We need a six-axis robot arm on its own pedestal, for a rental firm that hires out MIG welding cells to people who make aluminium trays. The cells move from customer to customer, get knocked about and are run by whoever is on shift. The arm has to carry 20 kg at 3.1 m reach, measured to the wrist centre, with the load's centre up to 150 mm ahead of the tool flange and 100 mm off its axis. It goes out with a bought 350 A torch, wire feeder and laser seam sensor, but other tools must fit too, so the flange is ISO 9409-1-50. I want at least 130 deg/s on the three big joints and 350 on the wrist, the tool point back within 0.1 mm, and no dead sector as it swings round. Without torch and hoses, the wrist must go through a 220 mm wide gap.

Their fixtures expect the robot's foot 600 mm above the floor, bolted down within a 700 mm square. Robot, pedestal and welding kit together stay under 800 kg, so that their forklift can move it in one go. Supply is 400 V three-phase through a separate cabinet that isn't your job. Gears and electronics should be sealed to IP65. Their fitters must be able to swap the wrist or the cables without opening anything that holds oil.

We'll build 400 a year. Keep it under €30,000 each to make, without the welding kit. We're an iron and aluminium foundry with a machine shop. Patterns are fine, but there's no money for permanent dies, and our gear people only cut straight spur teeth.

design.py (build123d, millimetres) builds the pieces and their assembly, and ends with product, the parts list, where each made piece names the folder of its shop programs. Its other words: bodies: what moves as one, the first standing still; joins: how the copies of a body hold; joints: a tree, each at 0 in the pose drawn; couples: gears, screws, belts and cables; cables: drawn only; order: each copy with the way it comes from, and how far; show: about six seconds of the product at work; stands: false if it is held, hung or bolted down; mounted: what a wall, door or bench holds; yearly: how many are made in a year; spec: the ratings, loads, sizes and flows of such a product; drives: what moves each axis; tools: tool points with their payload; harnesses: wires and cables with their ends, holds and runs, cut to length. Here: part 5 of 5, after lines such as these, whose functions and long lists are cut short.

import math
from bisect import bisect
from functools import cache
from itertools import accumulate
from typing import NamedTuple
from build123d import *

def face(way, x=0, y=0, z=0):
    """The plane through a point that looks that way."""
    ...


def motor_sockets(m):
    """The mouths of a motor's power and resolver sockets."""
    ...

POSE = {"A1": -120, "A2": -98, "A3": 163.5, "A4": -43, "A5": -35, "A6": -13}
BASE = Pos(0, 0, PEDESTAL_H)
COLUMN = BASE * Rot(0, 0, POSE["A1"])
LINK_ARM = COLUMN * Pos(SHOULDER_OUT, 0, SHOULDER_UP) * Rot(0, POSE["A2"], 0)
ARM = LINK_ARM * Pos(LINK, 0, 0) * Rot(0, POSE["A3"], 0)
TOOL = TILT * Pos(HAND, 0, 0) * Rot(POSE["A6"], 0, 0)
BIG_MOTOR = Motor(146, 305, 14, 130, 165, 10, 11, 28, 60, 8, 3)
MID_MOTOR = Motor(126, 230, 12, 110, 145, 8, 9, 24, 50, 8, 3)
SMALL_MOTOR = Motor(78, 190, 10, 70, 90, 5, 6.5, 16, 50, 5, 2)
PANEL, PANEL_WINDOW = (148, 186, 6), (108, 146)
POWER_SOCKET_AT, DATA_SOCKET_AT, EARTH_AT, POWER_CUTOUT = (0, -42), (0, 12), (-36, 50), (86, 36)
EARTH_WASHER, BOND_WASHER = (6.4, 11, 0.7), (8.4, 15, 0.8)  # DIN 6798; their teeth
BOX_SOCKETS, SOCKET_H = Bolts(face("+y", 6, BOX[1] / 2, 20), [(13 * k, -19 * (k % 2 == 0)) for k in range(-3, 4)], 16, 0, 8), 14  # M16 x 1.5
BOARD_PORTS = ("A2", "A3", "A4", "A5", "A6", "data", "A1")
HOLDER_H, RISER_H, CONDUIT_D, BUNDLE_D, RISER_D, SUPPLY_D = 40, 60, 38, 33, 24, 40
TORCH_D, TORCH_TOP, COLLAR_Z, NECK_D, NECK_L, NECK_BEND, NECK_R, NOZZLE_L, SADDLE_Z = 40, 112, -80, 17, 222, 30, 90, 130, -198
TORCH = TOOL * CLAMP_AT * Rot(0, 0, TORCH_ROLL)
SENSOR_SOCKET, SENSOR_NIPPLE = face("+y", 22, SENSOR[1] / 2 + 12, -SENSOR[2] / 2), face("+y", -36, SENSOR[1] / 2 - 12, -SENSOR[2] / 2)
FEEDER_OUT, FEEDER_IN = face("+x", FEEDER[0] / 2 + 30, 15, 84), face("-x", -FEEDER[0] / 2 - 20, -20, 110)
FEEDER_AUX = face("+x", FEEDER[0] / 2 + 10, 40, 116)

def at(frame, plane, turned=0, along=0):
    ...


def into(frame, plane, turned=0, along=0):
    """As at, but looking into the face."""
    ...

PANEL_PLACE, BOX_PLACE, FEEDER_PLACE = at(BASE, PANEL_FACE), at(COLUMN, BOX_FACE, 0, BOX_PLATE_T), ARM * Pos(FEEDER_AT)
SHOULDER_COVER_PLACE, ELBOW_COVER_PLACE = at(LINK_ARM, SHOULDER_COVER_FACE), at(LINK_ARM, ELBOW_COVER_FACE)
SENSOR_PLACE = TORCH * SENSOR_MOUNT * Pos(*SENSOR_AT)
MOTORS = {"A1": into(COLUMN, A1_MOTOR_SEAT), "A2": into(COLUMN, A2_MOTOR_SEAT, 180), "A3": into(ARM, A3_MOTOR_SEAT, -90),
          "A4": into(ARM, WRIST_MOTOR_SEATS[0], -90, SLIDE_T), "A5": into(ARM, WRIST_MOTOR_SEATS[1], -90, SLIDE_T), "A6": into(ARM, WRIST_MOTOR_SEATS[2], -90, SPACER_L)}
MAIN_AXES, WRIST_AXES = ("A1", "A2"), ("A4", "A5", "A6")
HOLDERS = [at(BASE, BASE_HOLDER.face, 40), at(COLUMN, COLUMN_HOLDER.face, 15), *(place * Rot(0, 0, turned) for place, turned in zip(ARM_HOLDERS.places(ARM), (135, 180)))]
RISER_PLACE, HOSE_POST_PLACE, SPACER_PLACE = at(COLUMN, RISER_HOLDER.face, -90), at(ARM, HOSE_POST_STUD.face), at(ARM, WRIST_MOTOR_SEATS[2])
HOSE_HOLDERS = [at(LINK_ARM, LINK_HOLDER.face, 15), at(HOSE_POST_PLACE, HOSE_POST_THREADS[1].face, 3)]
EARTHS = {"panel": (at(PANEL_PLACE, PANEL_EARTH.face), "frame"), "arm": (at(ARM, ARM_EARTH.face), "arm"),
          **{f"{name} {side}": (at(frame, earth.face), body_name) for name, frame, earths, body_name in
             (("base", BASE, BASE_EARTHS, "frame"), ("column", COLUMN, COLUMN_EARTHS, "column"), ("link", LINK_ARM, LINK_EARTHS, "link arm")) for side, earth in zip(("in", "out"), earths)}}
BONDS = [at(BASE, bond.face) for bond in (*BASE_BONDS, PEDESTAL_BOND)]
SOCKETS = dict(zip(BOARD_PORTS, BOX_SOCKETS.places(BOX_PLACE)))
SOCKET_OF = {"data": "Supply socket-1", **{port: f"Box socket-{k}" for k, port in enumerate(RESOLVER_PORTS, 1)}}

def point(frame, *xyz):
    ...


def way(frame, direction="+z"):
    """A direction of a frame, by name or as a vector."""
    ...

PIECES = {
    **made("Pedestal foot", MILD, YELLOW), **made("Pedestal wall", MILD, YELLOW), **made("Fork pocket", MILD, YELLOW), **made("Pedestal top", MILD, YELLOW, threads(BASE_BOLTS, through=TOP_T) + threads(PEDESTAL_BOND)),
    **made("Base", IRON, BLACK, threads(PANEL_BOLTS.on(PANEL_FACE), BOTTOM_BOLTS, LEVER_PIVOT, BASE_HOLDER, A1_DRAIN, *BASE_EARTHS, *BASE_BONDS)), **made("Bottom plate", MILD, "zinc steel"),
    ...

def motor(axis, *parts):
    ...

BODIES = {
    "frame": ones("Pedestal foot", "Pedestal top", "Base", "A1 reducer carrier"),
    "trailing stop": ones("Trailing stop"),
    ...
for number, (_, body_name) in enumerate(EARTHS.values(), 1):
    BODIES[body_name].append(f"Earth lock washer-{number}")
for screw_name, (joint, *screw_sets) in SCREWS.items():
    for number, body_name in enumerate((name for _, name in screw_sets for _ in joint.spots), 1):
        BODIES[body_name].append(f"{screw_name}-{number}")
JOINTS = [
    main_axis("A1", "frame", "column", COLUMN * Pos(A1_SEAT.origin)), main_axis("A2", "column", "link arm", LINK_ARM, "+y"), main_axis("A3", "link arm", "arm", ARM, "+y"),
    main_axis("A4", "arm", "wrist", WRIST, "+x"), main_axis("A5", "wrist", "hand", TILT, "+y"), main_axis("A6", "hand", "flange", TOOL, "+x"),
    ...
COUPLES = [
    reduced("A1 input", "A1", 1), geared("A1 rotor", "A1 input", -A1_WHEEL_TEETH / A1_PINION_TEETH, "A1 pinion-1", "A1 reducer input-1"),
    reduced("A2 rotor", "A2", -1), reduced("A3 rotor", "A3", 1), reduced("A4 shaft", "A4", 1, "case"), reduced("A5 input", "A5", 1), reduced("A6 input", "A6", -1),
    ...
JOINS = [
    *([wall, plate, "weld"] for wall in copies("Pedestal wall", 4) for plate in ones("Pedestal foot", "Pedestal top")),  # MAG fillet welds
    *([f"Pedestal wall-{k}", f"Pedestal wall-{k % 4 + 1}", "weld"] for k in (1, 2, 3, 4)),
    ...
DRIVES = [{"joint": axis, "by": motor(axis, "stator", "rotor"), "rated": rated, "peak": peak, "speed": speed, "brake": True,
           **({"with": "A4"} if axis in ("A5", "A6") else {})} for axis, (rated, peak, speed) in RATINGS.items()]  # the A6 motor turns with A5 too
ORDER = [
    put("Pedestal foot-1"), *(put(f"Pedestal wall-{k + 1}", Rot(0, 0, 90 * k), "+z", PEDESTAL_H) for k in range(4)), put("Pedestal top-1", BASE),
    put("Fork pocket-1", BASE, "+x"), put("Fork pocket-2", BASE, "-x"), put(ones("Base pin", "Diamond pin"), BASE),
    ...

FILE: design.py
# ---------------------------------------------------------------- wiring but for the hoses
# All supplies come from the controller's cabinet, where the two-channel stop circuit removes torque and drops the brakes.
#   Motors: six 400 V drive channels with current limits; without end 13 A for A1, 16 A for A2, 8 A for A3, 2.2 A for A4 to A6, and about
#     three times that for a second; power socket, one screened cable each.
#   Brakes: 24 V, 1 A each, from the cabinet's brake outputs; two cores to each motor's plug.
#   Earth: from the socket's leading earth contacts, one core to each motor, a wire to the panel and one to the base; from there 10 mm2 links
#     base, column, link arm and arm housing. The cell's 16 mm2 bonding lead goes under the free M8 screw over the panel.
#   Resolver board: 24 V, 0.2 A behind its 0.5 A fuse, and RS-485 through the data socket; it makes 9 V and 3.3 V.
#   Resolvers and thermistors: two carrier amplifiers with three resolvers each, and filtered, clamped differential inputs; one cable of
#     twisted pairs each, whose screen ends in the plugs' shells at the motor and at the box.
#   Feeder (42 V, 4 A), torch (350 A at 60 %) and seam sensor (24 V, 0.5 A): from the welding source through the supply hose.
MOTOR_TYPES = {"A1": BIG_MOTOR, "A2": BIG_MOTOR, "A3": MID_MOTOR, **dict.fromkeys(WRIST_AXES, SMALL_MOTOR)}
MOTOR_AMPS = {"A1": 13, "A2": 16, "A3": 8, **dict.fromkeys(WRIST_AXES, 2.2)}  # at 1.4 N m an amp A2 gives its rated 22 N m; the payload at full reach takes 12.5 A to hold and 15 A to lift
ARM_AXES = ("A3", *WRIST_AXES)
DATA_CORES = [("+24V", "brown", 0.2), ("RS485_A", "green", 0.03), ("GND", "white", 0.2), ("RS485_B", "yellow", 0.03)]  # in the pin order of a B-coded M12
CONDUIT = "conduit 29"


def resolver_cores(axis):
    nets = ("EXC_WRIST" if axis in WRIST_AXES else "EXC_MAIN", "GND", f"SIN_{axis}", f"SINR_{axis}", f"COS_{axis}", f"COSR_{axis}", f"TEMP_{axis}", "GND")
    return [(net, colour, 0.03) for net, colour in zip(nets, ("white", "brown", "green", "yellow", "grey", "pink", "blue", "red"))]


def power_cables(axis):
    """One for motor and brake; the two heavy motors have one for each, which twist more easily."""
    amps, first = MOTOR_AMPS[axis], 6 * list(MOTOR_AMPS).index(axis)
    cores = [(f"U_{axis}", "brown", amps), (f"V_{axis}", "black", amps), ("PE", "green-yellow", 0), (f"BRAKE_{axis}", "red", 1), (f"BRAKE_RETURN_{axis}", "blue", 1), (f"W_{axis}", "grey", amps)]
    cores = [[net, str(first + k), str(k), *rest] for k, (net, *rest) in enumerate(cores, 1)]
    cables = ([("4x4 screened", 11.9, cores[:3] + cores[5:]), ("2x0.75", 5.6, cores[3:5])] if axis in MAIN_AXES else
              [("6x1.5 screened", 10, cores)] if axis == "A3" else [("6x0.75 screened", 8.1, cores)])
    return [{"kind": f"{kind} robot cable", "d": d, "from": "power", "to": f"{axis} power", "cores": its_cores} for kind, d, its_cores in cables]


def signal_cable(start, end, cores):
    return {"kind": f"{len(cores)}x0.14 screened robot cable", "d": 5.4, "from": start, "to": end, "cores": [[net, str(k), str(k), *rest] for k, (net, *rest) in enumerate(cores, 1)]}


def resolver_cable(axis):
    return signal_cable(f"{axis} box", f"{axis} resolver", resolver_cores(axis))


def plug(on, by, place, **more):
    return {"on": on, "by": by, "at": point(place), "out": way(place), "row": way(place, "+x"), **more}


def motor_plug(axis, which):
    socket = motor_sockets(MOTOR_TYPES[axis])[which == "resolver"]
    size = "M12 8" if which == "resolver" else "M17 6" if axis in WRIST_AXES else "M23 6"
    return {f"{axis} {which}": plug(motor(axis, "stator")[0], size, at(MOTORS[axis], socket), keyed="marker sleeve and length")}


def lug(name, out):
    place = EARTHS[name][0]
    return {f"{name} earth": {"on": f"Earth screw-{list(EARTHS).index(name) + 1}", "by": "ring M6", "at": point(place, 0, 0, EARTH_WASHER[2]), "out": way(place, out), "row": way(place)}}


def bond(k, out):
    return {"on": f"Bonding screw-{k + 1}", "by": "ring M8", "at": point(BONDS[k], 0, 0, BOND_WASHER[2]), "out": way(BASE, out), "row": way(BONDS[k])}


def box_plug(name):
    size, keyed_by = ("M12 4", "B-coded") if name == "data" else ("M12 8", "marker sleeve")
    return {f"{name} box": plug(SOCKET_OF[name], size, SOCKETS[name] * Pos(0, 0, SOCKET_H), keyed=keyed_by)}


def socket_leads(name):
    """A box socket's own leads, to the board."""
    k, cores = BOARD_PORTS.index(name), DATA_CORES if name == "data" else resolver_cores(name)
    return {"name": f"{name} socket leads", "after": "Board screw-1", "runs": [["socket", LEAD_LENGTHS[k], "board"]],
            "ends": {"socket": plug(SOCKET_OF[name], "lead", into(SOCKETS[name], Plane.XY, 0, -BOX_SOCKETS.length), pitch=1.25),
                     "board": {"board": "Resolver board-1", "ref": f"J{k + 1}", "keyed": "each lies under its socket"}},
            "wires": [[net, f"socket.{pin}", f"board.{pin}", f"AWG26 {colour}", amps] for pin, (net, colour, amps) in enumerate(cores, 1)]}


def holder(by, place, high=HOLDER_H):
    return {"by": by, "at": point(place, 0, 0, high), "along": way(place, "+x")}


def grommet(k, place):
    return {"by": f"Conduit grommet-{k}", "at": point(place, 0, 0, 6), "along": way(place), "after": f"Conduit grommet-{k}"}


def run(start, length, end, frame=None, *points, **more):
    return {"via": [start, length, *(point(frame, *xyz) for xyz in points), end], **more}


def through_a1(length, end, *points, **more):
    """A wide coil in the base takes up the twist; then up the cable tube."""
    coil = [(-75, -105, 80), (25, -168, 55), (140, -112, 34), (175, 10, 27), (115, 85, 35), (38, 48, 85), (0, 0, 170)]
    return {"via": ["base", length, *(point(BASE, *xyz) for xyz in coil), *(point(COLUMN, *xyz) for xyz in points), end], **more}


def column_resolver(axis, length, *points):
    return {"name": f"{axis} resolver cable", "after": "Elbow cover screw-1", "ends": {**box_plug(axis), **motor_plug(axis, "resolver")},
            "runs": [run(f"{axis} box", length, f"{axis} resolver", COLUMN, *points)], "cables": [resolver_cable(axis)]}


LEAD_LENGTHS = (40, 40, 30, 35, 30, 35, 30)
EARTH_LINK = "10 mm2 flex green-yellow"
CABLE_SET = {  # made and tested on the bench with all its plugs, and drawn in from the base before the split covers go on
    "name": "Cable set", "after": "A6 motor screw-1",
    "ends": {"power": plug("Connector panel-1", "heavy-duty 40", at(PANEL_PLACE, face("-z", *POWER_SOCKET_AT, PANEL[2] - 8)), drawn="Power socket-1", amps=40, mm2=10),
             "data": plug("Connector panel-1", "M17 8", at(PANEL_PLACE, face("-z", *DATA_SOCKET_AT, PANEL[2] - 10)), drawn="Data socket-1"),
             **lug("panel", "+y"), **lug("base in", "+y"), **lug("base out", "+y"), **lug("column in", (0.8, -0.6, 0)), **lug("column out", "+x"),
             **lug("link in", "+y"), **lug("link out", "+x"), **lug("arm", "+y"),
             **{name: end for axis in MOTORS for name, end in motor_plug(axis, "power").items()},
             **{name: end for axis in ARM_AXES for name, end in {**box_plug(axis), **motor_plug(axis, "resolver")}.items()}, **box_plug("data")},
    "holds": {"base": holder("Bundle holder-1", HOLDERS[0]), "column": holder("Conduit holder-1", HOLDERS[1]),
              "shoulder": grommet(1, SHOULDER_COVER_PLACE), "elbow": grommet(2, ELBOW_COVER_PLACE),
              "link": {"at": point(LINK_ARM, 135, -132, -4), "along": way(LINK_ARM, "+x")},
              "arm front": holder("Elbow holder-1", HOLDERS[2], RISER_H),  # its long stud lifts the elbow's loop over the feeder plate
              "arm rear": holder("Conduit holder-2", HOLDERS[3]), "riser": holder("Riser holder-1", RISER_PLACE, RISER_H)},

    "runs": [run("power", 250, "base", BASE, (-270, 25, 70), (-195, 40, 85), cover="spiral"), run("data", 255, "base"), run("power", 105, "panel earth"),
             run("power", 195, "base in earth"), run("base", 165, "base out earth", BASE, (-190, -20, 105), (-222, 20, 105)),
             run("column", 165, "column in earth", COLUMN, (4, -110, 395), (6, -130, 370)), run("column", 165, "column out earth", COLUMN, (-10, -18, 415), (-26, -52, 376)),
             run("shoulder", 150, "link in earth", LINK_ARM, (-22, -140, 36), (-38, -112, 56)), run("link", 175, "link out earth", LINK_ARM, (40, -104, -12)),
             run("arm front", 125, "arm earth"),
             through_a1(1100, "column", (6, -8, 250), (8, 8, 360), cover="braid"), through_a1(1100, "riser", (-10, 16, 250), (-12, 18, 360), cover="braid"),
             run("riser", 127, "A1 power"), run("riser", 435, "A2 power", COLUMN, (-12, 60, 530), (20, 170, 640)), run("riser", 290, "data box", COLUMN, (-28, 60, 540), (-30, 120, 590)),
             *(run(f"{axis} box", 360, "column", COLUMN, (20 - 9 * k, 125, 580), (26 - 7 * k, 60, 510), (4, 5, 455)) for k, axis in enumerate(ARM_AXES)),
             run("column", 760, "shoulder", COLUMN, (4, -230, 445), (80, -372, 490), (168, -310, 568), cover=CONDUIT),
             run("shoulder", 175, "link", LINK_ARM, (60, -130, 0), cover="braid"),
             run("link", 1225, "elbow", LINK_ARM, (240, -155, -15), (640, -178, -15), (1100, -184, -5), (1220, -174, 0), cover="braid"),
             run("elbow", 860, "arm front", ARM, (35, -365, 12), (155, -440, 60), (285, -390, 115), (340, -255, 155), (310, -105, 170), cover=CONDUIT),
             run("arm front", 465, "arm rear", ARM, (120, 55, 172), (-40, 30, 165), cover=CONDUIT),
             run("arm front", 430, "A3 power", ARM, (120, 130, 190), (40, 225, 225)), run("arm front", 450, "A3 resolver", ARM, (130, 150, 170), (40, 275, 185)),
             *(run("arm rear", length + 55 * (axis == "A6"), f"{axis} {which}") for axis in WRIST_AXES for which, length in (("power", 255), ("resolver", 295)))],
    "wires": [["PE", "power.37", "panel earth.1", "4 mm2 flex green-yellow"], ["PE", "power.38", "base in earth.1", EARTH_LINK],
              *(["PE", f"{start} earth.1", f"{end} earth.1", EARTH_LINK] for start, end in (("base out", "column in"), ("column out", "link in"), ("link out", "arm")))],
    "cables": [*(cable for axis in MOTORS for cable in power_cables(axis)), *map(resolver_cable, ARM_AXES), signal_cable("data", "data box", DATA_CORES)]}
PEDESTAL_STRAP = {"name": "Pedestal strap", "after": "Bonding screw-3", "ends": {"base": bond(1, "+y"), "pedestal": bond(2, "-y")},
                  "runs": [run("base", 340, "pedestal", BASE, (-345, 115, 190), (-310, 112, 30))], "wires": [["PE", "base.1", "pedestal.1", "16 mm2 flex green-yellow"]]}


def hose(d, start, on_arm, on_torch, end):
    """From the feeder to the torch; all places are in the arm's frame."""
    places = [Vector(point(start)), *(Vector(point(ARM, *xyz)) for xyz in on_arm + on_torch), Vector(point(end))]
    ways = [way(start), *(list((after - before).normalized()) for before, after in zip(places, places[2:])), way(end, "-z")]
    return {"d": d, "finish": "black rubber", "through": [["arm" if k <= len(on_arm) else "flange", list(place), along] for k, (place, along) in enumerate(zip(places, ways))]}


def passing(body_name, frame, place, direction):
    return [body_name, point(frame, *place), way(frame, direction)]


def tie(k, *hoses):
    """A cable tie round one hose or two, at that point of theirs."""
    (body_name, first, along), (_, last, _) = hoses[0]["through"][k], hoses[-1]["through"][k]
    across = Plane(first, z_dir=along)
    u, v, _ = across.to_local_coords(Vector(last))
    frame, r, far = at(Pos(), across, math.degrees(math.atan2(v, u))), (hoses[0]["d"] + TIE_D) / 2, math.hypot(u, v) + (hoses[-1]["d"] + TIE_D) / 2
    loop = [((-r, 0), "-y"), ((0, -r), "+x"), ((far, 0), "+y"), ((0, r), "-x"), ((-r, 0), "-y")]
    return {"d": TIE_D, "finish": "white plastic", "through": [passing(body_name, frame, *step) for step in loop]}


# The welding outfit comes with its three hoses. The torch's two hang free, so the cell's software limits keep A4 within 180 and A6 within
# 120 degrees while they are on; the ranges here are the robot's own. The hoses are drawn without their cores
TIE_D, SENSOR_HOSE_END = 3, face("-x", -44, 138, -9)
TORCH_HOSE = hose(28, at(FEEDER_PLACE, FEEDER_OUT), [(770, -20, 205), (885, -24, 204), (1055, -35, 245), (1204, -35, 329), (1368, -20, 421)],
                  [(1502, 10, 449), (1590, 70, 400), (1590, 110, 300), (1590, 60, 212)], TORCH * Pos(0, 0, TORCH_TOP))
HOSE_SLEEVE = {**TORCH_HOSE, "d": 40, "through": TORCH_HOSE["through"][:3]}
SENSOR_HOSE = hose(18, at(FEEDER_PLACE, FEEDER_AUX), [(783, 2, 224), (885, -2, 224), (1073, 5, 304), (1196, -16, 342), (1384, 4, 438)],
                   [(1498, 24, 468), (1610, 90, 410), (1614, 110, 300), (1640, 70, 236), (1732, 20, 273)], at(SENSOR_PLACE, SENSOR_HOSE_END))
# The sensor's hose ends at the top of its plate. Its lead runs inside it and on to the socket, and a thin tube blows the window clean.
SENSOR_LEAD = {**SENSOR_HOSE, "d": 7, "through": [*SENSOR_HOSE["through"], passing("flange", SENSOR_PLACE, SENSOR_SOCKET.origin, "-y")]}
AIR_TUBE = {"d": 6, "finish": "#b8402c plastic",
            "through": [passing("flange", SENSOR_PLACE, SENSOR_HOSE_END.origin, (0.7, -0.7, 0)), passing("flange", SENSOR_PLACE, SENSOR_NIPPLE.origin, "-y")]}
# The supply hose has slack on the floor for A1. From its clamp on the link arm a free loop of 1800 passes outside the elbow to the clamp on the post, and
# from there it runs straight into the feeder. Over A3's whole range the clamps are 1120 apart at most and the loop's radius is 160 at least
SUPPLY_HOSE = {"d": SUPPLY_D, "finish": "black rubber", "through": [
    ["frame", [-1500, 900, 20], [1, 0, 0]], ["frame", [300, 900, 20], [1, 0, 0]], ["frame", [520, 680, 20], [0, -1, 0]], ["frame", [300, 460, 20], [-1, 0, 0]],
    ["frame", [-650, 400, 20], [-1, -0.4, 0]], ["frame", [-920, 0, 20], [0, -1, 0]], ["frame", [-680, -240, 20], [1, 0, 0]], ["frame", [-400, -140, 260], [0.1, 0, 1]],
    ["frame", [-360, -130, 830], [0, 0, 1]], ["frame", [-360, -130, 880], [0, 0, 1]], passing("link arm", LINK_ARM, (260, -148, -168), (1, 0.1, 0)),
    passing("link arm", HOSE_HOLDERS[0], (0, 0, HOLDER_H), "+x"), passing("link arm", LINK_ARM, (810, -355, -35), (0.75, -0.47, 0.46)),
    passing("link arm", LINK_ARM, (1130, -480, 130), (0.95, -0.1, 0.3)), passing("arm", ARM, (-275, -260, 80), (0.1, 0.7, 0.7)),
    passing("arm", HOSE_HOLDERS[1], (0, 0, HOLDER_H), "+x"), passing("arm", FEEDER_PLACE, FEEDER_IN.origin, "+x")]}
TIES = [tie(2, HOSE_SLEEVE, SENSOR_HOSE), *(tie(k, TORCH_HOSE, SENSOR_HOSE) for k in (4, 6, 8)), *(tie(k, SUPPLY_HOSE) for k in (8, 9))]
HOSES = [TORCH_HOSE, SENSOR_HOSE, SUPPLY_HOSE, AIR_TUBE, SENSOR_LEAD, HOSE_SLEEVE, *TIES]
HARNESSES = [CABLE_SET, column_resolver("A1", 265, (-30, 150, 620), (25, 100, 660)), column_resolver("A2", 340, (25, 220, 590), (0, 370, 580)),
             *map(socket_leads, BOARD_PORTS), PEDESTAL_STRAP]

product = {
    "name": "Six-axis industrial welding robot, 20 kg at 3.1 m",
    "yearly": 400,
    "pieces": PIECES, "bodies": BODIES, "joins": JOINS, "joints": JOINTS, "couples": COUPLES, "drives": DRIVES, "order": ORDER, "harnesses": HARNESSES, "cables": HOSES,
    "tools": [{"on": "Tool flange-1", "at": point(TOOL), "payload_kg": 20}],
    "stands": False, "mounted": ["Pedestal foot-1"],
    "show": [
        {"move": {"A2": 18, "A3": -6, "A5": -11, "A6": -11}, "seconds": 0.6},
        {"move": {"A1": 26, "A2": 24, "A3": -13, "A5": -10, "A6": -15}, "seconds": 1.5, "steady": True},
        {"move": {"A1": 45, "A2": 25, "A3": -80, "A4": 43, "A5": 122, "A6": 30}, "seconds": 1.1},
        {"move": {"A1": 55, "A2": 48, "A3": -59, "A4": -2, "A5": 8, "A6": 0}, "seconds": 0.9},
        {"move": {"A1": 45, "A2": 45, "A3": -52, "A5": 5, "A6": -2}, "seconds": 1.2, "steady": True},
        {"move": dict.fromkeys(POSE, 0), "seconds": 1}],
    # The robot, with its pedestal and the welding outfit
    "spec": {"grams": 550000 + 157000 + 12000, "mates": [["Tool flange-1", "PCD 50"]], "volts": 400}}
